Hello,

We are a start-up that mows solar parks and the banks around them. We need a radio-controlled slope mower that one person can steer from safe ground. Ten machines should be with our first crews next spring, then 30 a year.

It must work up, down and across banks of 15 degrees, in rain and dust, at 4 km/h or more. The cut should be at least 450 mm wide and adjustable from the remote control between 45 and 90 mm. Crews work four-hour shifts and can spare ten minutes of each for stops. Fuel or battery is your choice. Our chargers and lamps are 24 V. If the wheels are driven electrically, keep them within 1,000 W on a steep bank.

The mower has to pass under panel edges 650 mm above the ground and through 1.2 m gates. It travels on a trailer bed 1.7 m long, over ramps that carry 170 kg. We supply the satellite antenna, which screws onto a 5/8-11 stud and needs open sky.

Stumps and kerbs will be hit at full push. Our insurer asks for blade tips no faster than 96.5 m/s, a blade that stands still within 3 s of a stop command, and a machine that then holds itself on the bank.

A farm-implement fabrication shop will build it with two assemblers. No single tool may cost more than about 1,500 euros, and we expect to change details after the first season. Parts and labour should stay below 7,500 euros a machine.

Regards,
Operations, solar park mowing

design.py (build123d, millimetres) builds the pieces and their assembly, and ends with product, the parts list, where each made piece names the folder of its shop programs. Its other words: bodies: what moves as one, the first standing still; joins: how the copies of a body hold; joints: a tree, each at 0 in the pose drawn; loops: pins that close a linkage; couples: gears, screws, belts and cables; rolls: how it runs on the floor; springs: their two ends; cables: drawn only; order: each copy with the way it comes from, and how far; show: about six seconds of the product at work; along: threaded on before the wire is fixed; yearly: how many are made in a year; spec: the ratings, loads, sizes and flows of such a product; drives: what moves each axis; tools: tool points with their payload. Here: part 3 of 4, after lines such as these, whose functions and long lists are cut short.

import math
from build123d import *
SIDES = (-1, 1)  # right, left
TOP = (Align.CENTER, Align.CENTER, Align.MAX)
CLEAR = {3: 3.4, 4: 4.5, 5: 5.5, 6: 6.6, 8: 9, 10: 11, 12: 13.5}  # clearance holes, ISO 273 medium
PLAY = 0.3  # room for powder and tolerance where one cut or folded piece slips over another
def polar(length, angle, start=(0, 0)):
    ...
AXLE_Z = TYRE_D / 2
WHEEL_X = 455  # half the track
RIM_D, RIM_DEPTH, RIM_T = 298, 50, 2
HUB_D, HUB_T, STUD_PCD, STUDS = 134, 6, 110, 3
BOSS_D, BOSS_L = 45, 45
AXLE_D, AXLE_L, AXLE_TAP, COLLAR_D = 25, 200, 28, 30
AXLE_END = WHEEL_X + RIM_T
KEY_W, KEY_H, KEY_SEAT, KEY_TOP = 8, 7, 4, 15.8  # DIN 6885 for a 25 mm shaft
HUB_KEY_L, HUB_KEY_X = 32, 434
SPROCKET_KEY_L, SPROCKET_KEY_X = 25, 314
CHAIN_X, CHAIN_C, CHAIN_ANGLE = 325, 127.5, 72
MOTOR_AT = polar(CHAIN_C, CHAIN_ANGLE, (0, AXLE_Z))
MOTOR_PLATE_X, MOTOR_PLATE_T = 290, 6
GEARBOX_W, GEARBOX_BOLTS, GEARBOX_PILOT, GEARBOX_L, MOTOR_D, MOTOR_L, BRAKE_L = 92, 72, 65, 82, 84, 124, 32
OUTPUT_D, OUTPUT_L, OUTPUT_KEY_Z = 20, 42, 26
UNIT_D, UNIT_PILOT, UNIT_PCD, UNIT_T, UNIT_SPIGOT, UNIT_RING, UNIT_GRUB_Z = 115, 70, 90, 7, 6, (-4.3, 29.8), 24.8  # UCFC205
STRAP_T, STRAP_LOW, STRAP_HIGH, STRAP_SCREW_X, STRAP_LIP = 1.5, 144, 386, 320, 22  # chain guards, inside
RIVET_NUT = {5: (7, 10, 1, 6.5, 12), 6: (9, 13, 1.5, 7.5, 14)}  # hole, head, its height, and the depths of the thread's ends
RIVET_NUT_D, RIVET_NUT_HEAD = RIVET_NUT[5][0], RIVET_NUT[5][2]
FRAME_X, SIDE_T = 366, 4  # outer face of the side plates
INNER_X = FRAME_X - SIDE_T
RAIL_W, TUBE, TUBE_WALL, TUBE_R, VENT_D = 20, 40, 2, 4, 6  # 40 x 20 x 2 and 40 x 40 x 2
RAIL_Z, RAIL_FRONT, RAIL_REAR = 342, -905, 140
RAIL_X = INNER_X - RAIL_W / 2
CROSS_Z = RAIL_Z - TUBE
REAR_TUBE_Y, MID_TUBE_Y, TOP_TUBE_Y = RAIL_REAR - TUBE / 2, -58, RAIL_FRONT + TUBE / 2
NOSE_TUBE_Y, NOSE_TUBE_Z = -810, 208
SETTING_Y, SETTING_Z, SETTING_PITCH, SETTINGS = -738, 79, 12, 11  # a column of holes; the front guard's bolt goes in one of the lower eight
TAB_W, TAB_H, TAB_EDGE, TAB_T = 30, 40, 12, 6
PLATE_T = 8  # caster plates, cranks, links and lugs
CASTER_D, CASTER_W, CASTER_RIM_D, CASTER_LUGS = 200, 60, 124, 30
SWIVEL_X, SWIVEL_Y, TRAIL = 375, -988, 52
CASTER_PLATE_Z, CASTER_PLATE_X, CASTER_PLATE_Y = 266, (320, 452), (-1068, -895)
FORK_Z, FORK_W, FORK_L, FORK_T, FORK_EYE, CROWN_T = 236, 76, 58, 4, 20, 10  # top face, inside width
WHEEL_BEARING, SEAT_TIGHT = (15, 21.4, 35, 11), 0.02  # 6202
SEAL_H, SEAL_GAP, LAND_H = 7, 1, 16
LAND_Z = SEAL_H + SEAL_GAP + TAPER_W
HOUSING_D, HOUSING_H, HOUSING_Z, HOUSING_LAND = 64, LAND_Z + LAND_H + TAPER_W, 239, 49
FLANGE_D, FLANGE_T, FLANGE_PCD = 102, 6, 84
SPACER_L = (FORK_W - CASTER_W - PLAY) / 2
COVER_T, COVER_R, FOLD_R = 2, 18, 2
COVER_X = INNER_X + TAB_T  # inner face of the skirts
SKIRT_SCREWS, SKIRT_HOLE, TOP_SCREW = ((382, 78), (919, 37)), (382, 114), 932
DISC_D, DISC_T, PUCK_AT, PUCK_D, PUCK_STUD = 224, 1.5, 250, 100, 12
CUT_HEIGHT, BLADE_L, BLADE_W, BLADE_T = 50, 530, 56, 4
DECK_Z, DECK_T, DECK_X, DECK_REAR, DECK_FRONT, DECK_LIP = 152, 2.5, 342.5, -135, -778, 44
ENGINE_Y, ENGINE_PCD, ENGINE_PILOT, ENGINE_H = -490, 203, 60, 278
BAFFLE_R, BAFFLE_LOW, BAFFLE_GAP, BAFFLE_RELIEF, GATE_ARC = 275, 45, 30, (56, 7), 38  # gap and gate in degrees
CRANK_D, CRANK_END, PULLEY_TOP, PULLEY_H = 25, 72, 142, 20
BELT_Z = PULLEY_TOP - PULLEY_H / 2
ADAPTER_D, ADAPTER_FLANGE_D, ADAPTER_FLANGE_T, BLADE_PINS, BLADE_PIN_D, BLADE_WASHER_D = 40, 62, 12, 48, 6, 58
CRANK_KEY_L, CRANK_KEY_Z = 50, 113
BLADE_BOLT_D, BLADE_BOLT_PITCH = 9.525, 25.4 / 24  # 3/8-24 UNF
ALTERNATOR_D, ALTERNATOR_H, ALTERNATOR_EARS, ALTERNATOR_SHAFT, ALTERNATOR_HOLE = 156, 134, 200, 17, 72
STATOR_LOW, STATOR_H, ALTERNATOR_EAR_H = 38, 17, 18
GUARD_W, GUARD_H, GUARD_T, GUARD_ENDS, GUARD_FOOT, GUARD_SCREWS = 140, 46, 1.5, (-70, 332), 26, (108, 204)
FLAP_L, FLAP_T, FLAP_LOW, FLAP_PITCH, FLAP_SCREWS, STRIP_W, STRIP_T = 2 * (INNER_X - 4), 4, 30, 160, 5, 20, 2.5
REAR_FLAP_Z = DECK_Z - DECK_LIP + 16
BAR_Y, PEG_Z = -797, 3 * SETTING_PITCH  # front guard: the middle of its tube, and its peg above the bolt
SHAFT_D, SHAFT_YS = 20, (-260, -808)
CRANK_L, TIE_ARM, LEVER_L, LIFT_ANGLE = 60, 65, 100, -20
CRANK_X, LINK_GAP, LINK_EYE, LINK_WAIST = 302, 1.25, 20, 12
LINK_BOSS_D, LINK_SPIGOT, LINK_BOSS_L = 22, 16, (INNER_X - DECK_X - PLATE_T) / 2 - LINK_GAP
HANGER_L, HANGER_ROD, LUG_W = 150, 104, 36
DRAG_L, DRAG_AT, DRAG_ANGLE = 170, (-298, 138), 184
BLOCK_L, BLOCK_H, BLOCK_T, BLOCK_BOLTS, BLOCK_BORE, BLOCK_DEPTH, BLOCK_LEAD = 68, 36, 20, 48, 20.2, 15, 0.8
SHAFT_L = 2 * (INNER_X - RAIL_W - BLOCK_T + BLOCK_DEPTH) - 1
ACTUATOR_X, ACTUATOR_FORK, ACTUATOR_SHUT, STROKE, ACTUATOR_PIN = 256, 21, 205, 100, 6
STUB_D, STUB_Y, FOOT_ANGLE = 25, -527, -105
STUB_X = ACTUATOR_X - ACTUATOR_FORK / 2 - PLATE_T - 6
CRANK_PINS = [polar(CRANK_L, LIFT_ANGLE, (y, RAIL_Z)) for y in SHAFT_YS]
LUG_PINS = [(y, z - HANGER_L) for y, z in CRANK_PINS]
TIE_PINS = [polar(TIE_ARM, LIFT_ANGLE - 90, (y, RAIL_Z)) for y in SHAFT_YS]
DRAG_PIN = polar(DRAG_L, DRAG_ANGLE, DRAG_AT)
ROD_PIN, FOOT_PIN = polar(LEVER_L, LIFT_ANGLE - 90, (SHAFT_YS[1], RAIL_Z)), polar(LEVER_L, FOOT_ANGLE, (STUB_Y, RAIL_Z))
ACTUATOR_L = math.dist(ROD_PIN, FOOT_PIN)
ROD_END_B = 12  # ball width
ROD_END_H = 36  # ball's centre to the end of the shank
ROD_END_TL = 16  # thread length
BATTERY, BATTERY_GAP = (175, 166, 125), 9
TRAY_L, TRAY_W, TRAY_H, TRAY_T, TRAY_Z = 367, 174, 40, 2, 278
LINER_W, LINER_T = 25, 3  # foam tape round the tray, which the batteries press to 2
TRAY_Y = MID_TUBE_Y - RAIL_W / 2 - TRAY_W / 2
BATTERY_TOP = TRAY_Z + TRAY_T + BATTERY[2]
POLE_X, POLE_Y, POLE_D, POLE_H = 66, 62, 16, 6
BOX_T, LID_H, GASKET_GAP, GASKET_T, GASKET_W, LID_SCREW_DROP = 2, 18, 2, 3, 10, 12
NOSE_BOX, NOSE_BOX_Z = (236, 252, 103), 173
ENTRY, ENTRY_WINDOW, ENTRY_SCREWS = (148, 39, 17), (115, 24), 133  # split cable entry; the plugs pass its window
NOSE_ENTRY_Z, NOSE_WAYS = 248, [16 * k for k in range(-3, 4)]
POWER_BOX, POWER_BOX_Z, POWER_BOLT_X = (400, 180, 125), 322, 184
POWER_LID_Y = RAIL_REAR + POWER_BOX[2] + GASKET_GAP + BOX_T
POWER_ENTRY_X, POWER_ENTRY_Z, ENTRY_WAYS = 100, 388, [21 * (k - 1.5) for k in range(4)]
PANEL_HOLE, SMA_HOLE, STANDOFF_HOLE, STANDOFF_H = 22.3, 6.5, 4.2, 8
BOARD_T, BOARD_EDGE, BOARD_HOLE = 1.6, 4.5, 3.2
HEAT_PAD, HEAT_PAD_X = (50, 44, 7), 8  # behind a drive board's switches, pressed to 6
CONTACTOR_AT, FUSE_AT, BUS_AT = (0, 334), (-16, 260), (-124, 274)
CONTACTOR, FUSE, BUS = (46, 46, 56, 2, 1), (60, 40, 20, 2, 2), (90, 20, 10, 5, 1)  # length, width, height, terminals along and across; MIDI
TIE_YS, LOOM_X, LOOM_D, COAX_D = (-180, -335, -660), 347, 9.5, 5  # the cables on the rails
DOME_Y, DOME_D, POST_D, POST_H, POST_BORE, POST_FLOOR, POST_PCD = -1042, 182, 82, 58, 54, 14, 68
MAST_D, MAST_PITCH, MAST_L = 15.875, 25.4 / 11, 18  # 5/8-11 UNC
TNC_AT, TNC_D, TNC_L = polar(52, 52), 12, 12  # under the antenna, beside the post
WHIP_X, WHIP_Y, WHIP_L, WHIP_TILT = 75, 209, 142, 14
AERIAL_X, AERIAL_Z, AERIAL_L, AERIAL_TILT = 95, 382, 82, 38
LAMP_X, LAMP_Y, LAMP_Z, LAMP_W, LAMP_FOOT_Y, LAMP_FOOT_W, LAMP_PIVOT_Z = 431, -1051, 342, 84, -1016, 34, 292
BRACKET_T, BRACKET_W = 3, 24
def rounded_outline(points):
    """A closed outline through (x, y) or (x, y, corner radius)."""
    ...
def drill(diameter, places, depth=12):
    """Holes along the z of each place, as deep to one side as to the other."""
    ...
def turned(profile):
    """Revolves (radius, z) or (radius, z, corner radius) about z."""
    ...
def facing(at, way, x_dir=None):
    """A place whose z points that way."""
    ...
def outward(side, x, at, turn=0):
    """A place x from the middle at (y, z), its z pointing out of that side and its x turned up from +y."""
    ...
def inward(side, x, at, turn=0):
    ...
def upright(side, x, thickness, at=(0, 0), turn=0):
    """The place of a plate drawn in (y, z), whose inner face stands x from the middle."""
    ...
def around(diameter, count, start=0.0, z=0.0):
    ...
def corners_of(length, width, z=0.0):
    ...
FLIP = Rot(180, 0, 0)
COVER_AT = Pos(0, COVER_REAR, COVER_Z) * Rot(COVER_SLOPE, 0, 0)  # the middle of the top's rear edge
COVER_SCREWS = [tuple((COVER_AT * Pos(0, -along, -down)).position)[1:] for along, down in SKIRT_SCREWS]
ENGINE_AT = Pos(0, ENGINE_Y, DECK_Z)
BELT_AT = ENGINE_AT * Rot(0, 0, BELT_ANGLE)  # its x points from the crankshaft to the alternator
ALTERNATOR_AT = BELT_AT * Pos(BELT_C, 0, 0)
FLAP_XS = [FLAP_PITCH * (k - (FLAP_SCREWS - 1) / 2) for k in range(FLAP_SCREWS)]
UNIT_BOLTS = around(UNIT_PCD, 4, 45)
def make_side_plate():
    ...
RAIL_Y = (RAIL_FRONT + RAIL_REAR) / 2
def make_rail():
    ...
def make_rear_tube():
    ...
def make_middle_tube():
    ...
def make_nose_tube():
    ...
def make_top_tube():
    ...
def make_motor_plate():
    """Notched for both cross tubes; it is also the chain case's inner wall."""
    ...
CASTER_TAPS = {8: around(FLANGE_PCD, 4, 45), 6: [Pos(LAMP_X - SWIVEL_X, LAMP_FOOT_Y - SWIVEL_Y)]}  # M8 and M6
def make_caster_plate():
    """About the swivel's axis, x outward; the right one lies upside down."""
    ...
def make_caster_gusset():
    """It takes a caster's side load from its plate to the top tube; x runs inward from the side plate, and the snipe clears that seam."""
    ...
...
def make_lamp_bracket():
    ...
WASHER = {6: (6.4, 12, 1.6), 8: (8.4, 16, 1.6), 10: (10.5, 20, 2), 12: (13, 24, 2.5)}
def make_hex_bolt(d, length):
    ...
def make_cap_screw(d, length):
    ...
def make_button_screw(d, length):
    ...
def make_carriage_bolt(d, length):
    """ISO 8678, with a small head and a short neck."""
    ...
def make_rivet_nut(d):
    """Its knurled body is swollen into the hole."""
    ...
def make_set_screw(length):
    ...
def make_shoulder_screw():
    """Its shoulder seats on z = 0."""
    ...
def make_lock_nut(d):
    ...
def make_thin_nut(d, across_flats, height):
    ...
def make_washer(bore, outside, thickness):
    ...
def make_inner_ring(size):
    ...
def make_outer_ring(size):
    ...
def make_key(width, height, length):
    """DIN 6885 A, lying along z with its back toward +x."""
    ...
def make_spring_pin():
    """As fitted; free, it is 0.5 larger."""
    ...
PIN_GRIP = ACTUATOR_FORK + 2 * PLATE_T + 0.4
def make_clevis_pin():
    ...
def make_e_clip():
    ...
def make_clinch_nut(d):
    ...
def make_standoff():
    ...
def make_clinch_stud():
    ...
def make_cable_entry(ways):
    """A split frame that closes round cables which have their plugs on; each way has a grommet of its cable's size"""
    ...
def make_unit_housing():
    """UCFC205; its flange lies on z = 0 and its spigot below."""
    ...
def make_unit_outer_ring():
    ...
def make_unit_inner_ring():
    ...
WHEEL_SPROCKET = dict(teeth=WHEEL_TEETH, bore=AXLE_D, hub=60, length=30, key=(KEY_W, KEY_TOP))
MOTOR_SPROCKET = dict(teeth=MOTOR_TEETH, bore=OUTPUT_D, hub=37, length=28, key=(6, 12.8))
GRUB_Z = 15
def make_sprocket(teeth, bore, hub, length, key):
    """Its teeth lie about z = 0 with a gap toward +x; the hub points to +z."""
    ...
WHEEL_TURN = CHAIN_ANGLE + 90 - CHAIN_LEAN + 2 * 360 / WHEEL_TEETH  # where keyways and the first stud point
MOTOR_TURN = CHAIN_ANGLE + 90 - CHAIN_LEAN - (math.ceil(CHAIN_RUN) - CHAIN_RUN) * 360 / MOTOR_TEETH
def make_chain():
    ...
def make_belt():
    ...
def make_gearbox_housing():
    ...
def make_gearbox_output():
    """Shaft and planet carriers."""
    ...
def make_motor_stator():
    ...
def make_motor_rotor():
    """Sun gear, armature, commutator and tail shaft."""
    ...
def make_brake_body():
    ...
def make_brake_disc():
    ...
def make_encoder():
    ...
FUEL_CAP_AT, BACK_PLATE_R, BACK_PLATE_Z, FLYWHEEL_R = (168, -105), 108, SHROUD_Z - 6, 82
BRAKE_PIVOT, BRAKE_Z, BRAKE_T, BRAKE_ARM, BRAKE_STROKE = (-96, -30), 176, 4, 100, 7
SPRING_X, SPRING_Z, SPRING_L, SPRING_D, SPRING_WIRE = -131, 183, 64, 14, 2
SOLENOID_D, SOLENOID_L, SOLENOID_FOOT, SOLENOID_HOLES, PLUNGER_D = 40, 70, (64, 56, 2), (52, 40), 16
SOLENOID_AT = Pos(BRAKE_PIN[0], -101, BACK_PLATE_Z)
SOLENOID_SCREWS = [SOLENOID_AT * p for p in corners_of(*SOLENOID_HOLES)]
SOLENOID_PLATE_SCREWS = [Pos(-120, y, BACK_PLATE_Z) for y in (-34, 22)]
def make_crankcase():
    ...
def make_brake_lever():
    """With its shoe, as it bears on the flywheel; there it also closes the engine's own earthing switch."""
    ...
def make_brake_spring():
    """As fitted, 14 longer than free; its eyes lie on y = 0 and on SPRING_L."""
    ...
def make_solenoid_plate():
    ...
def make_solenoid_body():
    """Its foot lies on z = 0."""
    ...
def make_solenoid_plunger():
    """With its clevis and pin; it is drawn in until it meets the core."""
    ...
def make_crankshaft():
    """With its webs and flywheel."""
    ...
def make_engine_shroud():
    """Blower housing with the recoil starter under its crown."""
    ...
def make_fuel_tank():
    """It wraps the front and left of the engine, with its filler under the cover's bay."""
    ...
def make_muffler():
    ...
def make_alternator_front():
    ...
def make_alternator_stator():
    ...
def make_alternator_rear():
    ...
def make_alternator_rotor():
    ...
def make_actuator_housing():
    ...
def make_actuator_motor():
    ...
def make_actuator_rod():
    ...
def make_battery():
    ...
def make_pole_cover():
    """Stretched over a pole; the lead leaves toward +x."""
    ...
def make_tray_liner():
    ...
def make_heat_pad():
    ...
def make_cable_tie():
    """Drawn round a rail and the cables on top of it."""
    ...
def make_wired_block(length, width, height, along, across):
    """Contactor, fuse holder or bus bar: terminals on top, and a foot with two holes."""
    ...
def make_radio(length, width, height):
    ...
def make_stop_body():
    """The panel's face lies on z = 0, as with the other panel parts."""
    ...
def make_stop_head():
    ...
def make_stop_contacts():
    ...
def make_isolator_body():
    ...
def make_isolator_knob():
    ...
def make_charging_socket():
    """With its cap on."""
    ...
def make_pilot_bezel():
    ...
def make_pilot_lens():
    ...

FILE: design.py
def make_usb_socket():
    with BuildPart() as socket:
        with BuildSketch():
            Ellipse(11, 7)
        extrude(amount=4)
        Cylinder(6, 18, align=TOP)
    return socket.part


def make_cable_clip():
    with BuildPart() as clip:
        with BuildSketch(Plane.XZ):
            with Locations((0, 0.75)):
                Rectangle(16, 1.5)
            with Locations((13, 6)):
                Circle(6)
                Rectangle(6, 6, align=(Align.MAX, Align.MAX))
                Circle(4.5, mode=Mode.SUBTRACT)
        extrude(amount=6, both=True)
        drill(CLEAR[5], [Pos()])
    return clip.part


def make_whip(length, tilt, diameter):
    """A tilting aerial on an SMA bulkhead; it leans toward +y."""
    r = diameter / 2
    with BuildPart() as whip:
        turned([(0, -10), (3.175, -10), (3.175, 0), (r + 0.5, 0), (r + 0.5, 16), (0, 16)])
        with Locations((0, 0, 16)):
            Sphere(r + 1)
        add(Pos(0, 0, 16) * Rot(-tilt, 0, 0) * Solid.revolve(Plane.XZ * rounded_outline([(0, 0), (r, 0), (r - 0.7, length, 2), (0, length)]), 360, Axis.Z))
    return whip.part


def make_puck():
    return plain_turned([(0, -14), (PUCK_STUD / 2, -14), (PUCK_STUD / 2, 0), (PUCK_D / 2, 0), (PUCK_D / 2, 2), (PUCK_D / 2 - 14, 11, 12), (0, 13)])


BAND_Z, BAND_H, DOME_H = 74, 7, 38


def make_antenna_base():
    with BuildPart() as base:
        turned([(0, 0), (65, 0, 5), (79, BAND_Z - 4), (DOME_D / 2 - 3, BAND_Z), (0, BAND_Z)])
        drill(MAST_D, [Pos()], MAST_L + 3)
        with Locations(TNC_AT):
            Cylinder(TNC_D / 2, TNC_L, align=TOP)  # TNC socket
        drill(8, [facing((*polar(76, -86), 52), (*polar(1, -86), 0))], 3)  # vent
    return base.part


def make_antenna_band():
    return plain_turned([(0, BAND_Z), (DOME_D / 2, BAND_Z, 2), (DOME_D / 2, BAND_Z + BAND_H, 2), (0, BAND_Z + BAND_H)])


def make_antenna_dome():
    low, r = BAND_Z + BAND_H, DOME_D / 2 - 2
    with BuildPart() as dome:
        with BuildSketch(Plane.XZ):
            with BuildLine():
                Polyline((0, low + DOME_H), (0, low), (r, low), (r - 1, low + 5))
                TangentArc((0, low + DOME_H), (r - 1, low + 5), tangent=(1, 0))
            make_face()
        revolve(axis=Axis.Z)
    return dome.part


LENS_W, LENS_DEEP, BEZEL_L, LAMP_L = 62, 4, 24, 78
BEZEL_SCREWS = corners_of(LAMP_W - 15, LAMP_W - 15)
LEDS = corners_of(LENS_W / 2 - 2, LENS_W / 2 - 2)


def make_lamp_body():
    """Its face lies on z = 0 and looks to +z; y is up."""
    pivot = (LAMP_PIVOT_Z - LAMP_Z, LAMP_Y - LAMP_FOOT_Y)
    with BuildPart() as lamp:
        with BuildSketch():
            RectangleRounded(LAMP_W, LAMP_W, 9)
        extrude(amount=-BEZEL_L)
        chamfer(lamp.edges().group_by(Axis.Z)[-1], 2)
        with BuildSketch(Plane.YZ):
            add(rounded_outline([(-36, -BEZEL_L), (36, -BEZEL_L), (34, -LAMP_L, 26), (-34, -LAMP_L, 26)]))
        extrude(amount=LAMP_W / 2 - 5, both=True)
        with Locations([(0, y, -LAMP_L) for y in range(-25, 30, 10)]):
            Box(LAMP_W, 5.5, 2 * (LAMP_L - BEZEL_L - 14), mode=Mode.SUBTRACT)  # between the fins
        with Locations((0, pivot[0] + 4, pivot[1])):
            Box(LAMP_FOOT_W, 22, 18)
        drill(CLEAR[6], [facing((0, *pivot), (1, 0, 0))], LAMP_FOOT_W)
        with BuildSketch():
            RectangleRounded(LENS_W, LENS_W, 6)
        extrude(amount=-12, mode=Mode.SUBTRACT)
        drill(7, BEZEL_SCREWS, 2.5)
        drill(3, BEZEL_SCREWS, 13)
    return lamp.part


def make_lamp_lens():
    """Lens with four reflector cups."""
    with BuildPart() as lens:
        with BuildSketch(Plane.XY.offset(-12)):
            RectangleRounded(LENS_W, LENS_W, 6)
        extrude(amount=12 - LENS_DEEP)
        with Locations([Pos(0, 0, -LENS_DEEP) * p for p in LEDS]):
            Cone(3, 13, 5, align=TOP, mode=Mode.SUBTRACT)
    return lens.part


# Places


def lifted(places, z, flip=False):
    """The same places, moved along their own z."""
    return [p * Pos(0, 0, z) * (FLIP if flip else Pos()) for p in places]


def each(places, pattern):
    return [p * q for p in places for q in pattern]


def grub(radius, z, length):
    """A set screw on +y whose point bears on a shaft of that radius."""
    return facing((0, radius + length, z), (0, 1, 0))


AXLE_AT = (0, AXLE_Z)
AXLES = [outward(s, AXLE_END - AXLE_L, AXLE_AT, WHEEL_TURN) for s in SIDES]
HUBS = [outward(s, AXLE_END, AXLE_AT, WHEEL_TURN) for s in SIDES]
RIMS = [way(s, WHEEL_X, AXLE_AT, WHEEL_TURN) for s in SIDES for way in (outward, inward)]
UNITS = [place for s in SIDES for place in (outward(s, FRAME_X, AXLE_AT), inward(s, MOTOR_PLATE_X, AXLE_AT))]
UNIT_NUTS = [p for unit, t in zip(UNITS, 2 * [SIDE_T, MOTOR_PLATE_T]) for p in lifted(each([unit], UNIT_BOLTS), -t, flip=True)]
WHEEL_SPROCKETS = [inward(s, CHAIN_X, AXLE_AT, WHEEL_TURN) for s in SIDES]
MOTOR_SPROCKETS = [inward(s, CHAIN_X, MOTOR_AT, MOTOR_TURN) for s in SIDES]
GEARMOTORS = [outward(s, MOTOR_PLATE_X, MOTOR_AT, 90) for s in SIDES]
OUTPUTS = [outward(s, MOTOR_PLATE_X, MOTOR_AT, MOTOR_TURN) for s in SIDES]
GEARBOX_SCREWS = each(GEARMOTORS, corners_of(GEARBOX_BOLTS, GEARBOX_BOLTS, MOTOR_PLATE_T))

SWIVELS = [Pos(s * SWIVEL_X, SWIVEL_Y, 0) for s in SIDES]
FLANGE_BOLTS = lifted(each(SWIVELS, CASTER_TAPS[8]), CASTER_PLATE_Z - FLANGE_T, flip=True)
GUSSETS = [facing((s * INNER_X, RAIL_FRONT - SIDE_T * (s > 0), CASTER_PLATE_Z + PLATE_T), (0, s, 0), (-s, 0, 0)) for s in SIDES]
CASTER_AT = (SWIVEL_Y + TRAIL, CASTER_D / 2)
CASTERS = [outward(s, SWIVEL_X, CASTER_AT) for s in SIDES]
SWIVEL_SEATS = each(SWIVELS, [Pos(0, 0, HOUSING_Z + LAND_Z) * FLIP, Pos(0, 0, HOUSING_Z + LAND_Z + LAND_H)])
WHEEL_SEATS = each(CASTERS, [Pos(0, 0, CASTER_W / 2 - WHEEL_BEARING[3]), Pos(0, 0, -CASTER_W / 2)])

BALL_SEAT = ROD_END_B / 2 + WASHER[8][2]  # from a hanger's middle to the crank, and to the lug
HANGER_X, TIE_X = CRANK_X + PLATE_T + BALL_SEAT, CRANK_X - LINK_GAP
DRAG_X = INNER_X - LINK_BOSS_L - LINK_GAP  # the drag links' outer face
LEVER_XS = (ACTUATOR_X - ACTUATOR_FORK / 2 - PLATE_T, ACTUATOR_X + ACTUATOR_FORK / 2)
BLOCKS = [inward(s, INNER_X - RAIL_W, (y, RAIL_Z)) for y in SHAFT_YS for s in SIDES]
ROD_ENDS = [way(s, HANGER_X, pin, turn) for pins, way, turn in ((CRANK_PINS, outward, -90), (LUG_PINS, inward, 90)) for pin in pins for s in SIDES]  # z points to the bolt's head
ROD_END_PLACES = each(ROD_ENDS, [facing((0, 0, 0), (-1, 0, 0))])
SHANK_ENDS = lifted(ROD_END_PLACES, -ROD_END_H, flip=True)
TIE_PIVOTS = [outward(1, TIE_X, pin) for pin in TIE_PINS]
DRAG_PIVOTS = [outward(s, DRAG_X, DRAG_AT) for s in SIDES] + [inward(s, DRAG_X - PLATE_T, DRAG_PIN) for s in SIDES]
PIVOTS = TIE_PIVOTS + DRAG_PIVOTS
ACTUATOR_WAY = tuple((b - a) / ACTUATOR_L for a, b in zip(FOOT_PIN, ROD_PIN))
ACTUATOR_AT = facing((ACTUATOR_X, *FOOT_PIN), (0, *ACTUATOR_WAY), (0, -ACTUATOR_WAY[1], ACTUATOR_WAY[0]))
ACTUATOR_PINS = [outward(1, LEVER_XS[1] + PLATE_T, pin) for pin in (FOOT_PIN, ROD_PIN)]

BLADE_AT = Pos(0, ENGINE_Y, CUT_HEIGHT) * Rot(0, 0, 90)
PULLEY_AT = Pos(0, 0, BELT_Z - DECK_Z)
FLAPS = [facing((0, DECK_REAR, REAR_FLAP_Z), (0, 1, 0), (-1, 0, 0)), facing((0, BAR_Y - RAIL_W / 2, SETTING_Z), (0, -1, 0))]
FLAP_HOLES = each(FLAPS, [Pos(x, 0) for x in FLAP_XS])
SETTING_BOLTS = [outward(s, FRAME_X, (SETTING_Y, SETTING_Z)) for s in SIDES]
SETTING_PEGS = [outward(s, FRAME_X, (SETTING_Y, SETTING_Z + PEG_Z)) for s in SIDES]

COVER_FIXINGS = [outward(s, COVER_X + COVER_T, at) for s in SIDES for at in COVER_SCREWS] + [COVER_AT * Pos(0, -TOP_SCREW)]
BATTERIES = [Pos(s * (BATTERY[0] + BATTERY_GAP) / 2, TRAY_Y, TRAY_Z + TRAY_T) for s in SIDES]
POLES = each(BATTERIES, [Pos(s * POLE_X, POLE_Y, BATTERY[2]) for s in SIDES])
PUCK_PLACE = COVER_AT * Pos(0, -PUCK_AT)
LID_FIXINGS = each([NOSE_BOX_AT], lid_screws(NOSE_BOX)) + each([POWER_BOX_AT], lid_screws(POWER_BOX))
ENTRY_FIXINGS = each([NOSE_ENTRY] + POWER_ENTRIES, around(ENTRY_SCREWS, 2))
RADIO_AT = facing((0, POWER_LID_Y - BOX_T, 300), (0, -1, 0))
MODEM_AT = facing((10, 226, POWER_BOX_Z + POWER_BOX[1] / 2 - BOX_T), (0, 0, -1))
RECEIVER_Y = -1022
LAMPS = [facing((s * LAMP_X, LAMP_Y, LAMP_Z), (0, -1, 0)) for s in SIDES]
LAMP_FEET = [Pos(s * LAMP_X, LAMP_FOOT_Y, CASTER_PLATE_Z + PLATE_T) for s in SIDES]
LAMP_PIVOTS = [outward(s, LAMP_X, (LAMP_FOOT_Y, LAMP_PIVOT_Z)) for s in SIDES]
DOME_AT = POST_AT * Pos(0, 0, POST_H)

if __name__ == "__main__":

    def copies(piece, places):
        return [place * piece for place in places]

    assembly = Compound(children=[
        *copies(make_side_plate(), [upright(s, INNER_X, SIDE_T) for s in SIDES]),  # Side plate
        *copies(make_rail(), [facing((s * RAIL_X, RAIL_Y, RAIL_Z), (0, 0, s), (0, 1, 0)) for s in SIDES]),  # Rail
        Pos(0, REAR_TUBE_Y, CROSS_Z) * make_rear_tube(),  # Rear tube-1
        Pos(0, MID_TUBE_Y, CROSS_Z) * make_middle_tube(),  # Middle tube-1
        Pos(0, NOSE_TUBE_Y, NOSE_TUBE_Z) * make_nose_tube(),  # Nose tube-1
        Pos(0, TOP_TUBE_Y, RAIL_Z) * make_top_tube(),  # Top tube-1
        *copies(make_motor_plate(), [upright(s, MOTOR_PLATE_X, MOTOR_PLATE_T) for s in SIDES]),  # Motor plate
        *copies(make_caster_plate(), [SWIVELS[0] * Pos(0, 0, CASTER_PLATE_Z + PLATE_T) * Rot(0, 180, 0), SWIVELS[1] * Pos(0, 0, CASTER_PLATE_Z)]),  # Caster plate
        *copies(make_caster_gusset(), GUSSETS),  # Caster gusset
        *copies(make_tab(), [upright(s, INNER_X, TAB_T, at) for s in SIDES for at in COVER_SCREWS]),  # Cover tab
        *copies(make_tab(), lifted(POWER_BOLTS, -TAB_T)),  # Box tab
        STAY_AT * make_cover_stay(),  # Cover stay-1
        *copies(make_box_ear(), [upright(s, NOSE_BOX[0] / 2 + PLAY, SIDE_T, (NOSE_TUBE_Y - TUBE / 2, NOSE_TUBE_Z)) for s in SIDES]),  # Box ear
        Pos(0, TRAY_Y, TRAY_Z) * make_battery_tray(),  # Battery tray-1
        outward(1, STUB_X, (STUB_Y, RAIL_Z)) * make_actuator_stub(),  # Actuator stub-1
        COVER_AT * make_cover(),  # Cover-1
        *copies(make_washer(*WASHER[6]), COVER_FIXINGS),  # Cover washer
        *copies(make_hex_bolt(6, 12), lifted(COVER_FIXINGS, WASHER[6][2])),  # Cover screw
        PUCK_PLACE * make_ground_disc(),  # Ground disc-1
        PUCK_PLACE * Pos(0, 0, DISC_T) * make_puck(),  # Heading antenna-1
        PUCK_PLACE * Pos(0, 0, -COVER_T) * FLIP * make_thin_nut(PUCK_STUD, 18, 6),  # Heading antenna nut-1

        *copies(make_axle(), AXLES),  # Axle
        *copies(make_key(KEY_W, KEY_H, SPROCKET_KEY_L), each(AXLES, [Pos(AXLE_D / 2 - KEY_SEAT, 0, AXLE_KEYS[0][0])])),  # Sprocket key
        *copies(make_key(KEY_W, KEY_H, HUB_KEY_L), each(AXLES, [Pos(AXLE_D / 2 - KEY_SEAT, 0, AXLE_KEYS[1][0])])),  # Hub key
        *copies(make_sprocket(**WHEEL_SPROCKET), WHEEL_SPROCKETS),  # Wheel sprocket
        *copies(make_set_screw(16), each(WHEEL_SPROCKETS, [grub(AXLE_D / 2, GRUB_Z, 16)])),  # Wheel sprocket set screw
        *copies(make_unit_housing(), UNITS),  # Axle bearing housing
        *copies(make_unit_outer_ring(), UNITS),  # Axle bearing outer ring
        *copies(make_unit_inner_ring(), UNITS),  # Axle bearing inner ring
        *copies(make_set_screw(5), each(UNITS, [grub(AXLE_D / 2, UNIT_GRUB_Z, 5)])),  # Axle bearing set screw
        *copies(make_washer(*WASHER[10]), lifted(each(UNITS, UNIT_BOLTS), UNIT_T)),  # Axle bearing washer
        *copies(make_hex_bolt(10, 30), lifted(each(UNITS, UNIT_BOLTS), UNIT_T + WASHER[10][2])),  # Axle bearing bolt

        *copies(make_lock_nut(10), UNIT_NUTS),  # Axle bearing nut
        *copies(make_gearbox_housing(), GEARMOTORS),  # Gearbox housing
        *copies(make_gearbox_output(), OUTPUTS),  # Gearbox output
        *copies(make_motor_stator(), GEARMOTORS),  # Motor stator
        *copies(make_motor_rotor(), GEARMOTORS),  # Motor rotor
        *copies(make_brake_body(), GEARMOTORS),  # Brake body
        *copies(make_brake_disc(), GEARMOTORS),  # Brake disc
        *copies(make_encoder(), GEARMOTORS),  # Encoder
        *copies(make_washer(*WASHER[8]), GEARBOX_SCREWS),  # Gearbox washer
        *copies(make_cap_screw(8, 20), lifted(GEARBOX_SCREWS, WASHER[8][2])),  # Gearbox screw
        *copies(make_key(6, 6, 20), each(OUTPUTS, [Pos(OUTPUT_D / 2 - 3.5, 0, OUTPUT_KEY_Z)])),  # Gearbox key
        *copies(make_sprocket(**MOTOR_SPROCKET), MOTOR_SPROCKETS),  # Motor sprocket
        *copies(make_set_screw(8), each(MOTOR_SPROCKETS, [grub(OUTPUT_D / 2, GRUB_Z, 8)])),  # Motor sprocket set screw
        *copies(make_chain(), [upright(s, CHAIN_X, 0, AXLE_AT, CHAIN_ANGLE) for s in SIDES]),  # Chain
        *copies(make_lower_chain_guard(), [Pos(s * LOWER_STRAP_X, 0, 0) for s in SIDES]),  # Lower chain guard
        *copies(make_upper_chain_guard(), [Pos(s * STRAP_SCREW_X, UPPER_STRAP_Y, 0) * Rot(0, 0, 90 - 90 * s) for s in SIDES]),  # Upper chain guard
        *copies(make_rivet_nut(5), STRAP_NUTS),  # Rivet nut
        *copies(make_button_screw(5, 16), lifted(STRAP_NUTS, RIVET_NUT_HEAD + 2 * STRAP_T)),  # Chain guard screw
        *copies(make_hub_disc(), HUBS),  # Hub disc
        *copies(make_hub_boss(), lifted(HUBS, -BOSS_L)),  # Hub boss
        *copies(make_rim_half(), RIMS),  # Rim half
        *copies(make_tyre(), RIMS[::2]),  # Tyre
        *copies(make_tyre_valve(), each(RIMS[::2], [VALVE_AT])),  # Tyre valve
        *copies(make_hex_bolt(10, 25), each(HUBS, around(STUD_PCD, STUDS, z=HUB_T))),  # Wheel bolt
        *copies(make_lock_nut(10), each(RIMS[1::2], around(STUD_PCD, STUDS, z=RIM_T))),  # Wheel nut
        *copies(make_washer(13, 50, 1.5), lifted(HUBS, HUB_T)),  # Hub washer
        *copies(make_hex_bolt(12, 30), lifted(HUBS, HUB_T + 1.5)),  # Hub bolt

        *copies(make_swivel_housing(), lifted(SWIVELS, HOUSING_Z)),  # Swivel housing
        *copies(make_bearing_cup(), SWIVEL_SEATS),  # Swivel bearing outer ring
        *copies(make_bearing_cone(), SWIVEL_SEATS),  # Swivel bearing inner ring
        *copies(make_swivel_spacer(), lifted(SWIVELS, HOUSING_Z + LAND_Z)),  # Swivel spacer
        *copies(make_swivel_seal(), lifted(SWIVELS, HOUSING_Z)),  # Swivel seal
        *copies(make_washer(*WASHER[8]), FLANGE_BOLTS),  # Swivel flange washer
        *copies(make_hex_bolt(8, 16), lifted(FLANGE_BOLTS, WASHER[8][2])),  # Swivel flange bolt
        *copies(make_fork_crown(), lifted(SWIVELS, FORK_Z - CROWN_T)),  # Fork crown
        *copies(make_fork_leg(), each(SWIVELS, [upright(s, FORK_W / 2, FORK_T, (0, FORK_Z)) for s in SIDES])),  # Fork leg
        *copies(make_stem(), lifted(SWIVELS, FORK_Z)),  # Stem
        *copies(make_washer(13, 37, 3), lifted(SWIVELS, HOUSING_Z + HOUSING_H)),  # Stem washer
        *copies(make_hex_bolt(12, 25), lifted(SWIVELS, HOUSING_Z + HOUSING_H + 3)),  # Stem bolt
        *copies(make_dust_cap(), lifted(SWIVELS, CASTER_PLATE_Z + PLATE_T)),  # Dust cap
        *copies(make_caster_tyre(), CASTERS),  # Caster tyre
        *copies(make_caster_rim(), CASTERS),  # Caster rim
        *copies(make_outer_ring(WHEEL_BEARING), WHEEL_SEATS),  # Caster bearing outer ring
        *copies(make_inner_ring(WHEEL_BEARING), WHEEL_SEATS),  # Caster bearing inner ring
        *copies(make_axle_sleeve(), lifted(CASTERS, -FORK_W / 2)),  # Axle sleeve
        *copies(make_wheel_spacer(), each(CASTERS, [Pos(0, 0, CASTER_W / 2), Pos(0, 0, -CASTER_W / 2 - SPACER_L)])),  # Wheel spacer
        *copies(make_hex_bolt(10, 100), lifted(CASTERS, FORK_W / 2 + FORK_T)),  # Caster bolt
        *copies(make_lock_nut(10), lifted(CASTERS, -FORK_W / 2 - FORK_T, flip=True)),  # Caster nut

        *copies(make_lift_shaft(), [outward(1, -SHAFT_L / 2, (y, RAIL_Z)) for y in SHAFT_YS]),  # Lift shaft
        *copies(make_crank(), [upright(-1, CRANK_X, PLATE_T, (y, RAIL_Z), LIFT_ANGLE) for y in SHAFT_YS]),  # Crank
        *copies(make_bell_crank(), [upright(1, CRANK_X, PLATE_T, (y, RAIL_Z), LIFT_ANGLE) for y in SHAFT_YS]),  # Bell crank
        *copies(make_actuator_lever(), [upright(1, x, PLATE_T, (SHAFT_YS[1], RAIL_Z), LIFT_ANGLE - 90) for x in LEVER_XS]),  # Actuator lever
        *copies(make_actuator_foot(), [upright(1, x, PLATE_T, (STUB_Y, RAIL_Z), FOOT_ANGLE) for x in LEVER_XS]),  # Actuator foot
        *copies(make_shaft_block(), BLOCKS),  # Shaft block
        *copies(make_button_screw(6, 30), each(BLOCKS, [p * FLIP for p in around(BLOCK_BOLTS, 2, z=-TUBE_WALL)])),  # Block screw
        *copies(make_lock_nut(6), each(BLOCKS, around(BLOCK_BOLTS, 2, z=BLOCK_T))),  # Block nut
        *copies(make_hanger(), lifted(SHANK_ENDS[:4], (HANGER_L + HANGER_ROD) / 2 - ROD_END_H)),  # Hanger
        *copies(make_thin_nut(8, 13, 4), SHANK_ENDS),  # Hanger nut
        *copies(make_rod_end_body(), ROD_END_PLACES),  # Rod end body
        *copies(make_rod_end_ball(), ROD_END_PLACES),  # Rod end ball
        *copies(make_washer(*WASHER[8]), lifted(ROD_ENDS, -BALL_SEAT)),  # Hanger washer
        *copies(make_hex_bolt(8, 25), lifted(ROD_ENDS, ROD_END_B / 2)),  # Hanger bolt
        upright(1, TIE_X - PLATE_T, PLATE_T, TIE_PINS[1]) * make_tie_rod(),  # Tie rod-1
        *copies(make_drag_link(), [upright(s, DRAG_X - PLATE_T, PLATE_T, DRAG_AT, DRAG_ANGLE) for s in SIDES]),  # Drag link
        *copies(make_shoulder_screw(), PIVOTS),  # Pivot screw
        *copies(make_pivot_bush(), lifted(PIVOTS, LINK_GAP, flip=True)),  # Pivot bush
        *copies(make_link_boss(), lifted(DRAG_PIVOTS, LINK_GAP)),  # Link boss
        ACTUATOR_AT * make_actuator_housing(),  # Actuator housing-1
        ACTUATOR_AT * make_actuator_motor(),  # Actuator motor-1
        ACTUATOR_AT * Pos(0, 0, ACTUATOR_L - ACTUATOR_SHUT) * make_actuator_rod(),  # Actuator rod-1
        *copies(make_clevis_pin(), ACTUATOR_PINS),  # Actuator pin
        *copies(make_e_clip(), lifted(ACTUATOR_PINS, -PIN_GRIP - 0.72)),  # Actuator clip

        DECK_AT * make_deck(),  # Deck-1
        BELT_AT * Pos(0, 0, BAFFLE_LOW - DECK_Z) * Rot(0, 0, BAFFLE_GAP / 2) * make_baffle(),  # Baffle-1
        *copies(make_deck_lug(), [upright(s, HANGER_X + BALL_SEAT, PLATE_T, pin) for pin in LUG_PINS for s in SIDES]),  # Deck lug
        ENGINE_AT * make_crankcase(),  # Engine crankcase-1
        ENGINE_AT * make_crankshaft(),  # Engine crankshaft-1
        ENGINE_AT * make_engine_shroud(),  # Engine shroud-1
        ENGINE_AT * make_fuel_tank(),  # Engine tank-1
        ENGINE_AT * make_muffler(),  # Engine muffler-1
        ENGINE_AT * make_brake_lever(),  # Engine brake lever-1
        ENGINE_AT * Pos(SPRING_X, BRAKE_PIVOT[1], SPRING_Z) * make_brake_spring(),  # Engine brake spring-1
        ENGINE_AT * Pos(0, 0, BACK_PLATE_Z - TAB_T) * make_solenoid_plate(),  # Solenoid plate-1
        *copies(make_hex_bolt(6, 12), lifted(each([ENGINE_AT], SOLENOID_PLATE_SCREWS), -TAB_T, flip=True)),  # Solenoid plate screw
        ENGINE_AT * SOLENOID_AT * make_solenoid_body(),  # Solenoid body-1
        ENGINE_AT * SOLENOID_AT * make_solenoid_plunger(),  # Solenoid plunger-1
        *copies(make_button_screw(5, 8), lifted(each([ENGINE_AT], SOLENOID_SCREWS), SOLENOID_FOOT[2])),  # Solenoid screw
        *copies(make_hex_bolt(8, 16), lifted(ENGINE_SCREWS, -DECK_T, flip=True)),  # Engine bolt
        ALTERNATOR_AT * make_alternator_front(),  # Alternator front shield-1
        ALTERNATOR_AT * make_alternator_stator(),  # Alternator stator-1
        ALTERNATOR_AT * make_alternator_rear(),  # Alternator rear shield-1
        ALTERNATOR_AT * make_alternator_rotor(),  # Alternator rotor-1
        *copies(make_carriage_bolt(8, 35), lifted(ALTERNATOR_SCREWS, -DECK_T, flip=True)),  # Alternator bolt
        *copies(make_washer(*WASHER[8]), lifted(ALTERNATOR_SCREWS, ALTERNATOR_EAR_H)),  # Alternator washer
        *copies(make_lock_nut(8), lifted(ALTERNATOR_SCREWS, ALTERNATOR_EAR_H + WASHER[8][2])),  # Alternator nut
        ALTERNATOR_AT * PULLEY_AT * Pos(ALTERNATOR_SHAFT / 2 - 3, 0) * make_key(ALTERNATOR_KEY_W, ALTERNATOR_KEY_W, 16),  # Alternator key-1
        ALTERNATOR_AT * PULLEY_AT * make_alternator_pulley(),  # Alternator pulley-1
        ALTERNATOR_AT * PULLEY_AT * Pos(0, 0, -PULLEY_H / 2) * FLIP * make_washer(8.4, 24, 2),  # Pulley washer-1
        ALTERNATOR_AT * PULLEY_AT * Pos(0, 0, -PULLEY_H / 2 - 2) * FLIP * make_hex_bolt(8, 16),  # Pulley bolt-1
        ENGINE_AT * Pos(CRANK_D / 2 - KEY_SEAT, 0, CRANK_KEY_Z - DECK_Z) * make_key(KEY_W, KEY_H, CRANK_KEY_L),  # Crankshaft key-1
        ENGINE_AT * PULLEY_AT * make_engine_pulley(),  # Engine pulley-1
        BELT_AT * PULLEY_AT * make_belt(),  # Belt-1
        BELT_AT * Pos(0, 0, -DECK_T) * make_belt_guard(),  # Belt guard-1
        BELT_AT * Pos(0, 0, BAFFLE_LOW - DECK_Z) * Rot(0, 0, -GATE_ARC / 2) * make_baffle_gate(),  # Baffle gate-1
        *copies(make_hex_bolt(6, 12), lifted(GUARD_PLACES, -DECK_T - GUARD_T, flip=True)),  # Guard screw
        *copies(make_lock_nut(6), GUARD_PLACES),  # Guard nut
        Pos(0, ENGINE_Y, CUT_HEIGHT + BLADE_T) * make_blade_adapter(),  # Blade adapter-1
        *copies(make_spring_pin(), each([BLADE_AT], around(BLADE_PINS, 2))),  # Blade pin
        BLADE_AT * make_blade(),  # Blade-1
        BLADE_AT * FLIP * make_blade_washer(),  # Blade washer-1
        BLADE_AT * FLIP * Pos(0, 0, BLADE_T) * make_hex_bolt(BLADE_BOLT_D, 50.8),  # Blade bolt-1
        FLAPS[0] * make_rear_flap(),  # Rear flap-1
        FLAPS[1] * make_front_flap(),  # Front flap-1
        *copies(make_clamp_strip(), lifted(FLAPS, FLAP_T)),  # Clamp strip
        *copies(make_hex_bolt(6, 20), lifted(FLAP_HOLES, FLAP_T + STRIP_T)),  # Flap screw
        *copies(make_lock_nut(6), lifted(FLAP_HOLES[:FLAP_SCREWS], -DECK_T, flip=True)),  # Flap nut
        *copies(make_rivet_nut(6), FLAP_HOLES[FLAP_SCREWS:]),  # Flap rivet nut
        Pos(0, BAR_Y, SETTING_Z) * make_front_guard(),  # Front guard-1
        *copies(make_guard_end(), [upright(s, GUARD_END_X, TAB_T, (SETTING_Y, SETTING_Z)) for s in SIDES]),  # Guard end
        *copies(make_hex_bolt(6, 12), SETTING_BOLTS),  # Setting bolt
        *copies(make_set_screw(10), SETTING_PEGS),  # Setting peg

        Pos(0, TRAY_Y, TRAY_Z + TRAY_H - LINER_W - 5) * make_tray_liner(),  # Tray liner-1
        *copies(make_battery(), BATTERIES),  # Battery
        *copies(make_pole_cover(), [pole * Rot(0, 0, turn) for pole, turn in zip(POLES, (90, 0, 180, 90))]),  # Pole cover
        Pos(0, TRAY_Y, BATTERY_TOP) * make_battery_clamp(),  # Battery clamp-1
        Pos(0, TRAY_Y, BATTERY_TOP + SIDE_T) * make_hex_bolt(8, 150),  # Battery bolt-1
        Pos(0, TRAY_Y, TRAY_Z) * FLIP * make_lock_nut(8),  # Battery nut-1
        NOSE_BOX_AT * make_front_box(),  # Front box-1
        NOSE_LID_AT * make_front_lid(),  # Front lid-1
        NOSE_LID_AT * Pos(0, 0, BOX_T) * make_front_gasket(),  # Front gasket-1
        POWER_BOX_AT * make_power_box(),  # Power box-1
        POWER_LID_AT * make_power_lid(),  # Power lid-1
        POWER_LID_AT * Pos(0, 0, BOX_T) * make_power_gasket(),  # Power gasket-1
        *copies(make_clinch_nut(4), lifted(LID_FIXINGS, -BOX_T, flip=True)),  # Clinch nut
        *copies(make_button_screw(4, 8), lifted(LID_FIXINGS, BOX_T + PLAY)),  # Lid screw
        *copies(make_hex_bolt(6, 16), lifted(EAR_SCREWS, SIDE_T + PLAY)),  # Front box screw
        *copies(make_lock_nut(6), lifted(EAR_SCREWS, -BOX_T, flip=True)),  # Front box nut
        *copies(make_washer(*WASHER[6]), lifted(POWER_BOLTS, BOX_T)),  # Power box washer
        *copies(make_hex_bolt(6, 12), lifted(POWER_BOLTS, BOX_T + WASHER[6][2])),  # Power box bolt
        NOSE_ENTRY * make_cable_entry(NOSE_WAYS),  # Front cable entry-1
        *copies(make_cable_entry(ENTRY_WAYS), POWER_ENTRIES),  # Power cable entry
        *copies(make_button_screw(5, 30), lifted(ENTRY_FIXINGS, ENTRY[2])),  # Entry screw
        *copies(make_lock_nut(5), lifted(ENTRY_FIXINGS, -BOX_T, flip=True)),  # Entry nut
        *copies(make_standoff(), NOSE_STANDOFFS + POWER_STANDOFFS),  # Standoff
        CONTROL_BOARD_AT * make_control_board(),  # Control board-1
        *copies(make_drive_board(), DRIVE_BOARDS_AT),  # Drive board
        JUNCTION_BOARD_AT * make_junction_board(),  # Junction board-1
        *copies(make_heat_pad(), each(DRIVE_BOARDS_AT, [Pos(HEAT_PAD_X, 0, BOX_T - STANDOFF_H)])),  # Heat pad
        *copies(make_button_screw(3, 6), lifted(NOSE_STANDOFFS + POWER_STANDOFFS, STANDOFF_H + BOARD_T)),  # Board screw
        *copies(make_clinch_stud(), POWER_STUDS),  # Clinch stud
        on_rear_wall(*CONTACTOR_AT) * Pos(0, 0, BOX_T) * make_wired_block(*CONTACTOR),  # Contactor-1
        on_rear_wall(*FUSE_AT) * Pos(0, 0, BOX_T) * make_wired_block(*FUSE),  # Main fuse-1
        on_rear_wall(*BUS_AT) * Pos(0, 0, BOX_T) * make_wired_block(*BUS),  # Minus bar-1
        *copies(make_lock_nut(4), lifted(POWER_STUDS, BOX_T + 4)),  # Stud nut
        STOP_PLACE * make_stop_body(),  # Stop button body-1
        STOP_PLACE * make_stop_head(),  # Stop button head-1
        STOP_PLACE * Pos(0, 0, -BOX_T) * FLIP * make_thin_nut(22, 26, 6),  # Stop button nut-1
        STOP_PLACE * make_stop_contacts(),  # Stop button contacts-1
        ISOLATOR_PLACE * make_isolator_body(),  # Isolator-1
        ISOLATOR_PLACE * make_thin_nut(22, 26, 6),  # Isolator nut-1
        ISOLATOR_PLACE * make_isolator_knob(),  # Isolator knob-1
        CHARGING_PLACE * make_charging_socket(),  # Charging socket-1
        CHARGING_PLACE * Pos(0, 0, -BOX_T) * FLIP * make_thin_nut(22, 26, 6),  # Charging socket nut-1
        RADIO_AT * make_radio(52, 34, 15),  # Radio receiver-1
        MODEM_AT * make_radio(60, 40, 16),  # Radio modem-1
        Pos(0, RECEIVER_Y, NOSE_BOX_Z + BOX_T) * make_radio(96, 54, 18),  # Satellite receiver-1
        *copies(make_whip(WHIP_L, WHIP_TILT, 11), WHIP_PLACES),  # Whip
        *copies(make_whip(AERIAL_L, AERIAL_TILT - 90, 12), AERIAL_PLACES),  # Short aerial
        *copies(make_thin_nut(6.35, 8, 2.5), lifted(WHIP_PLACES + AERIAL_PLACES, -BOX_T, flip=True)),  # Aerial nut
        PILOT_PLACE * make_pilot_bezel(),  # Pilot lamp-1
        PILOT_PLACE * make_pilot_lens(),  # Pilot lens-1
        PILOT_PLACE * Pos(0, 0, -BOX_T) * FLIP * make_thin_nut(22, 25, 3),  # Pilot lamp nut-1
        USB_PLACE * make_usb_socket(),  # Service socket-1
        USB_PLACE * Pos(0, 0, -BOX_T) * FLIP * make_thin_nut(12, 15, 3),  # Service socket nut-1
        *copies(make_cable_clip(), [p * Rot(0, 0, -90) for p in lifted(CLIP_PLACES, -BOX_T, flip=True)]),  # Cable clip
        *copies(make_button_screw(5, 12), CLIP_PLACES),  # Clip screw
        *copies(make_lock_nut(5), lifted(CLIP_PLACES, -BOX_T - 1.5, flip=True)),  # Clip nut
        POST_AT * make_antenna_post(),  # Antenna post-1
        *copies(make_button_screw(5, 12), lifted(each([POST_AT], POST_SCREWS), -BOX_T, flip=True)),  # Post screw
        DOME_AT * make_antenna_base(),  # Satellite antenna base-1
        DOME_AT * make_antenna_band(),  # Satellite antenna bumper-1
        DOME_AT * make_antenna_dome(),  # Satellite antenna dome-1
        *copies(make_lamp_bracket(), [foot * Rot(0, 0, 90 - 90 * s) for foot, s in zip(LAMP_FEET, SIDES)]),  # Lamp bracket
        *copies(make_button_screw(6, 10), lifted(LAMP_FEET, BRACKET_T)),  # Bracket screw
        *copies(make_lamp_body(), LAMPS),  # Lamp body
        *copies(make_lamp_lens(), LAMPS),  # Lamp lens
        *copies(make_button_screw(3, 8), each(LAMPS, lifted(BEZEL_SCREWS, -2.5))),  # Lamp bezel screw
        *copies(make_hex_bolt(6, 45), lifted(LAMP_PIVOTS, (LAMP_FOOT_W + PLAY) / 2 + BRACKET_T)),  # Lamp bolt
        *copies(make_clinch_nut(6), lifted(LAMP_PIVOTS, -(LAMP_FOOT_W + PLAY) / 2 - BRACKET_T, flip=True)),  # Lamp nut
        *copies(make_cable_tie(), [Pos(s * RAIL_X, y, RAIL_Z) for s in SIDES for y in TIE_YS]),  # Cable tie
    ])


# The product


def made(name, material, finish, **more):
    return {name: {"folder": name.lower().replace(" ", "_"), "material": material, "finish": finish, **more}}


def standard(size, *names, finish="zinc steel"):
    return {name: {"bought": size, "finish": finish} for name in names}


def unit(title, parts):
    """A bought unit; each of its parts has (material, finish, grams) and perhaps its threads."""
    return {name: {"bought": title, "material": m, "finish": f, "grams": g, **({"threads": t} if t else {})} for name, (m, f, g, *t) in parts.items()}


def thread(d, pitch, start, end, male=False, at=Pos()):
    a, b = (at * Pos(p if isinstance(p, tuple) else (0, 0, p)) for p in (start, end))
    return {"male": male, "d": d, "pitch": pitch, "from": list(a.position), "to": list(b.position)}


def n(name, *numbers):
    """Copies of a piece by number; copy 1 if none is given."""
    return [f"{name}-{k}" for k in numbers or (1,)]


def first(name, count):
    return n(name, *range(1, count + 1))


def share(name, k, count=1):
    """The k-th set of count copies, from 0: the right side's, then the left's."""
    return n(name, *range(k * count + 1, (k + 1) * count + 1))


def joined(kind, these, *those):
    return [[a, b, kind] for a in these for group in those for b in group]


def paired(kind, these, those):
    return [[a, b, kind] for a, b in zip(these, those)]


def put(copies, way=None, travel=60, **more):
    return {"put": copies, **({"from": list(way), "travel": travel} if way else {}), **more}


def group(name, *steps):
    return {"group": name, "steps": list(steps)}


def hinge(name, on, at, axis, span=None):
    return {"name": name, "type": "hinge", "on": on, "moves": name, "at": list(at), "axis": list(axis), **({"range": span} if span else {})}


def cable(d, colour, *points):
    """A lead along straight runs through the points, with round corners; a point lies on the frame unless a body's name comes first."""
    bodies = [p[0] if isinstance(p[0], str) else "frame" for p in points]
    spots = [Vector(p[-3:]) for p in points]
    runs = [b - a for a, b in zip(spots, spots[1:])]
    through = [(bodies[0], spots[0], runs[0])]
    for k in range(1, len(runs)):
        before, after = runs[k - 1], runs[k]
        lead = min(5 * d, before.length * (0.95 if k == 1 else 0.49), after.length * (0.95 if k == len(runs) - 1 else 0.49))
        through += [(bodies[k], spots[k] - before.normalized() * lead, before), (bodies[k], spots[k] + after.normalized() * lead, after)]
    through.append((bodies[-1], spots[-1], runs[-1]))
    return {"d": d, "finish": f"{colour} rubber", "through": [[body, [round(v, 1) for v in at], [round(v, 3) for v in way.normalized()]] for body, at, way in through]}


X, Y, Z = (1, 0, 0), (0, 1, 0), (0, 0, 1)
RIGHT, FRONT, BELOW = (-1, 0, 0), (0, -1, 0), (0, 0, -1)
HANDS = list(enumerate(zip(SIDES, ("right", "left"))))
STEEL, STRONG, ALLOY, ACETAL = "mild steel S235", "structural steel S355", "aluminium 5052-H32", "acetal (POM)"
BLACK, RED, ORANGE, WHITE, ZINC, OLIVE = "#26282a paint", "#e3340f paint", "#f5560c paint", "#eceeee paint", "zinc steel", "#8d8650 paint"
GEARMOTOR = "planetary gearbox motor 24 V 400 W 3000 rpm, 27:1, with 2 N m spring brake, latching hand release and encoder"
ENGINE = "vertical-shaft petrol engine 190 cc, 3.4 kW at 3200 rpm, shaft 25 x 80, with recoil starter, guarded muffler, kill lead, and spring-applied 5 N m flywheel brake with earthing switch"
ACTUATOR = "electric linear actuator 24 V, 1500 N, 6 mm/s, stroke 100, self-locking, with end switches and potentiometer"

pieces = {
    **{k: v for name in ("Side plate", "Rail", "Rear tube", "Middle tube", "Nose tube", "Top tube", "Motor plate", "Caster plate", "Cover tab", "Cover stay", "Box ear", "Battery tray", "Battery clamp", "Actuator stub",
                         "Actuator lever", "Actuator foot", "Hub disc", "Hub boss", "Swivel housing", "Deck", "Baffle", "Deck lug", "Belt guard", "Lower chain guard", "Upper chain guard", "Front guard", "Clamp strip", "Lamp bracket", "Crank", "Bell crank", "Tie rod", "Drag link",
                         "Link boss", "Baffle gate", "Guard end", "Solenoid plate")
       for k, v in made(name, STEEL, BLACK).items()},

    **made("Box tab", STEEL, BLACK, folder="cover_tab"),
    **made("Cover", ALLOY, RED),
    **made("Ground disc", ALLOY, RED),
    **made("Rim half", "steel DC01", ORANGE),
    **made("Axle", "steel C45", ZINC),
    **made("Fork crown", STEEL, OLIVE),
    **made("Fork leg", STEEL, OLIVE),
    **made("Stem", STRONG, OLIVE),
    **made("Lift shaft", STRONG, BLACK),
    **made("Swivel spacer", "free-cutting steel 11SMnPb30", ZINC),
    **made("Axle sleeve", "free-cutting steel 11SMnPb30", ZINC),
    **made("Wheel spacer", "free-cutting steel 11SMnPb30", ZINC),
    **made("Shaft block", ACETAL, "black plastic"),
    **made("Blade", "wear steel 450 HB", "dark grey paint"),
    **made("Blade washer", "wear steel 450 HB", "dark grey paint"),
    **made("Blade adapter", "steel C45", ZINC),
    **made("Engine pulley", "aluminium 6061-T6", "aluminium"),
    **made("Alternator pulley", "aluminium 6061-T6", "aluminium"),
    **made("Rear flap", "rubber EPDM", "black rubber"),
    **made("Front flap", "rubber EPDM", "black rubber"),
    **made("Front box", ALLOY, WHITE),
    **made("Front lid", ALLOY, WHITE),
    **made("Power box", ALLOY, BLACK),
    **made("Power lid", ALLOY, BLACK),
    **made("Front gasket", "foam", "black rubber"),
    **made("Power gasket", "foam", "black rubber"),
    **made("Antenna post", "aluminium 6061-T6", WHITE),
    **made("Drive board", "FR4", "green plastic"),
    **made("Control board", "FR4", "green plastic"),
    **made("Junction board", "FR4", "green plastic"),
    **made("Caster gusset", STEEL, BLACK),
    **standard("ISO4017 M6x12", "Cover screw", "Guard screw", "Setting bolt", "Power box bolt", "Solenoid plate screw"),
    **standard("ISO4017 M6x16", "Front box screw"),
    **standard("ISO4017 M6x20", "Flap screw"),
    **standard("ISO4017 M6x45", "Lamp bolt"),
    **standard("ISO4017 M8x16", "Swivel flange bolt", "Pulley bolt", "Engine bolt"),
    **standard("ISO4017 M8x25", "Hanger bolt"),
    **standard("ISO4017 M8x150", "Battery bolt"),
    **standard("ISO4017 M10x25", "Wheel bolt"),
    **standard("ISO4017 M10x30", "Axle bearing bolt"),
    **standard("ISO4017 M10x100", "Caster bolt"),
    **standard("ISO4017 M12x25", "Stem bolt"),
    **standard("ISO4017 M12x30", "Hub bolt"),
    **standard("ISO4762 M8x20", "Gearbox screw"),
    **standard("ISO7045 M3x6", "Board screw"),
    **standard("ISO7045 M3x8", "Lamp bezel screw", finish="bright steel"),
    **standard("ISO7380 M4x8", "Lid screw"),
    **standard("ISO7380 M5x8", "Solenoid screw"),
    **standard("ISO7380 M5x12", "Clip screw", "Post screw"),
    **standard("ISO7380 M5x16", "Chain guard screw"),
    **standard("ISO7380 M5x30", "Entry screw"),
    **standard("ISO7380 M6x10", "Bracket screw"),
    **standard("ISO7380 M6x30", "Block screw"),
    **standard("ISO4026 M6x5", "Axle bearing set screw"),
    **standard("ISO4026 M6x8", "Motor sprocket set screw"),
    **standard("ISO4026 M6x10", "Setting peg", finish="blackened steel"),
    **standard("ISO4026 M6x16", "Wheel sprocket set screw"),
    **standard("ISO10511 M4", "Stud nut"),
    **standard("ISO7040 M5", "Clip nut", "Entry nut"),
    **standard("ISO7040 M6", "Block nut", "Guard nut", "Flap nut", "Front box nut"),
    **standard("ISO7040 M8", "Battery nut", "Alternator nut"),
    **standard("ISO7040 M10", "Wheel nut", "Caster nut", "Axle bearing nut"),
    **standard("ISO4035 M8", "Hanger nut"),
    **standard(f"ROD M8x{HANGER_ROD}", "Hanger"),
    **standard("ISO7089 M6", "Cover washer", "Power box washer"),
    **standard("ISO7089 M8", "Gearbox washer", "Alternator washer", "Swivel flange washer", "Hanger washer"),
    **standard("ISO7089 M10", "Axle bearing washer"),
    **standard("DIN6799 5", "Actuator clip"),
    **standard("CLINCH M4", "Clinch nut"),
    **standard("CLINCH M6", "Lamp nut"),
    **standard("STANDOFF M3x8", "Standoff"),
    **standard("STUD M4x12", "Clinch stud"),
    **standard("BEARING 6202", "Caster bearing outer ring", "Caster bearing inner ring", finish="bright steel"),
    **unit("taper roller bearing 32006, 30 x 55 x 17", {
        "Swivel bearing outer ring": ("bearing steel 100Cr6", "bright steel", 56), "Swivel bearing inner ring": ("bearing steel 100Cr6 ring and rollers, pressed steel cage", "bright steel", 114)}),
    **unit("rotary shaft seal 40 x 55 x 7, type A, nbr", {"Swivel seal": ("rubber NBR", "black rubber", 13)}),
    **unit("female rod end M8, right-hand, bore 8, 10 kN", {
        "Rod end body": ("zinc steel", ZINC, 32.7, thread(8, 1.25, -ROD_END_H, ROD_END_TL - ROD_END_H)), "Rod end ball": ("bearing steel", "chrome", 10.3)}),
    **unit("flanged composite bush 8 x 10 x 9.5, flange 15", {"Pivot bush": ("steel lined with bronze and PTFE", "grey steel", 2.75)}),
    **unit("large washer ISO 7093 M8 x 24", {"Pulley washer": ("steel", ZINC, 6)}),
    **unit("large washer ISO 7093 M12 x 37", {"Stem washer": ("steel", ZINC, 22)}),
    **unit("carriage bolt M8 x 35 with short square neck, ISO 8678, class 8.8", {"Alternator bolt": ("steel", ZINC, 18, thread(8, 1.25, -13, -35, True))}),
    **unit("slotted spring pin ISO 13337 6 x 16, light duty, 18 kN", {"Blade pin": ("spring steel", "blackened steel", 1.5)}),
    **unit("blind rivet nut M5, flat head, sheet 0.5-3, steel", {"Rivet nut": ("steel", ZINC, 2, thread(5, 0.8, *[-z for z in RIVET_NUT[5][3:]]))}),
    **unit("blind rivet nut M6, flat head, sheet 0.5-3, steel", {"Flap rivet nut": ("steel", ZINC, 4, thread(6, 1, *[-z for z in RIVET_NUT[6][3:]]))}),
    **unit("penny washer M12, 50 x 1.5", {"Hub washer": ("steel", ZINC, 21)}),
    **unit("hexagon blade bolt 3/8-24 UNF x 2 inch, grade 8", {"Blade bolt": ("steel", ZINC, 36, thread(BLADE_BOLT_D, BLADE_BOLT_PITCH, 0, -50.8, True))}),
    **unit("shoulder screw 8 x 10, M6, ISO 7379, 12.9", {"Pivot screw": ("alloy steel 12.9", ZINC, 11, thread(6, 1, 0, -11, True))}),
    **unit("clevis pin 6 x 40 with clip groove", {"Actuator pin": ("steel", ZINC, 10)}),
    **unit("parallel key DIN 6885 A 8 x 7 x 25", {"Sprocket key": ("steel C45", "steel", 10)}),
    **unit("parallel key DIN 6885 A 8 x 7 x 32", {"Hub key": ("steel C45", "steel", 13)}),
    **unit("parallel key DIN 6885 A 8 x 7 x 50", {"Crankshaft key": ("steel C45", "steel", 21)}),
    **unit("parallel key DIN 6885 A 6 x 6 x 20", {"Gearbox key": ("steel C45", "steel", 5)}),
    **unit("parallel key DIN 6885 A 5 x 5 x 16", {"Alternator key": ("steel C45", "steel", 3)}),
    **unit("round flange bearing unit UCFC205 with spigot, bore 25, with set screw", {
        "Axle bearing housing": ("cast iron", "dark grey paint", 760), "Axle bearing outer ring": ("bearing steel 100Cr6 with rubber seals", "bright steel", 105),
        "Axle bearing inner ring": ("bearing steel 100Cr6", "bright steel", 86, thread(6, 1, (0, 16.85, UNIT_GRUB_Z), (0, AXLE_D / 2, UNIT_GRUB_Z)))}),
    **unit("sprocket 08B-1, 26 teeth, bore 25, keyway 8", {"Wheel sprocket": ("steel C45", "steel", 870, thread(6, 1, (0, 30, GRUB_Z), (0, AXLE_D / 2, GRUB_Z)))}),
    **unit("sprocket 08B-1, 13 teeth, bore 20, keyway 6", {"Motor sprocket": ("steel C45", "steel", 220, thread(6, 1, (0, 18.5, GRUB_Z), (0, OUTPUT_D / 2, GRUB_Z)))}),
    **unit("roller chain 08B-1, loop of 40 links with connecting link", {"Chain": ("steel", "grey steel", 350)}),
    "Belt": {"bought": "cogged V-belt XPZ 825", "material": "rubber", "finish": "black rubber", "grams": 54, "flexible": True},
    **unit(GEARMOTOR, {
        "Gearbox housing": ("aluminium", "aluminium", 1000, *[thread(8, 1.25, 0, -14, at=p) for p in corners_of(GEARBOX_BOLTS, GEARBOX_BOLTS)]), "Gearbox output": ("steel", "bright steel", 900),
        "Motor stator": ("steel", "black paint", 1700), "Motor rotor": ("steel and copper", "copper", 1150), "Brake body": ("steel", ZINC, 600), "Brake disc": ("steel with linings", "dark grey steel", 55), "Encoder": ("PA6", "black plastic", 45)}),
    **unit("lugged tyre 420 x 116 for a 10 inch rim, with inner tube, run at 1 bar", {"Tyre": ("rubber", "#2b2b2c rubber", 3300)}),
    **unit("inner tube's metal valve stem, 8 mm", {"Tyre valve": ("brass on a rubber foot", "nickel", 9)}),
    **unit("pneumatic wheel 200 x 60 with seats for 6202 bearings, 100 kg", {"Caster tyre": ("rubber", "#2b2b2c rubber", 620), "Caster rim": ("PA6", "#3a3636 plastic", 220)}),
    **unit("rubber grease cap for a 64 mm hub", {"Dust cap": ("rubber NBR", "black rubber", 20)}),
    **unit(ACTUATOR, {"Actuator housing": ("aluminium and zinc", "aluminium", 450), "Actuator motor": ("steel", "black paint", 273), "Actuator rod": ("stainless steel", "chrome", 277)}),
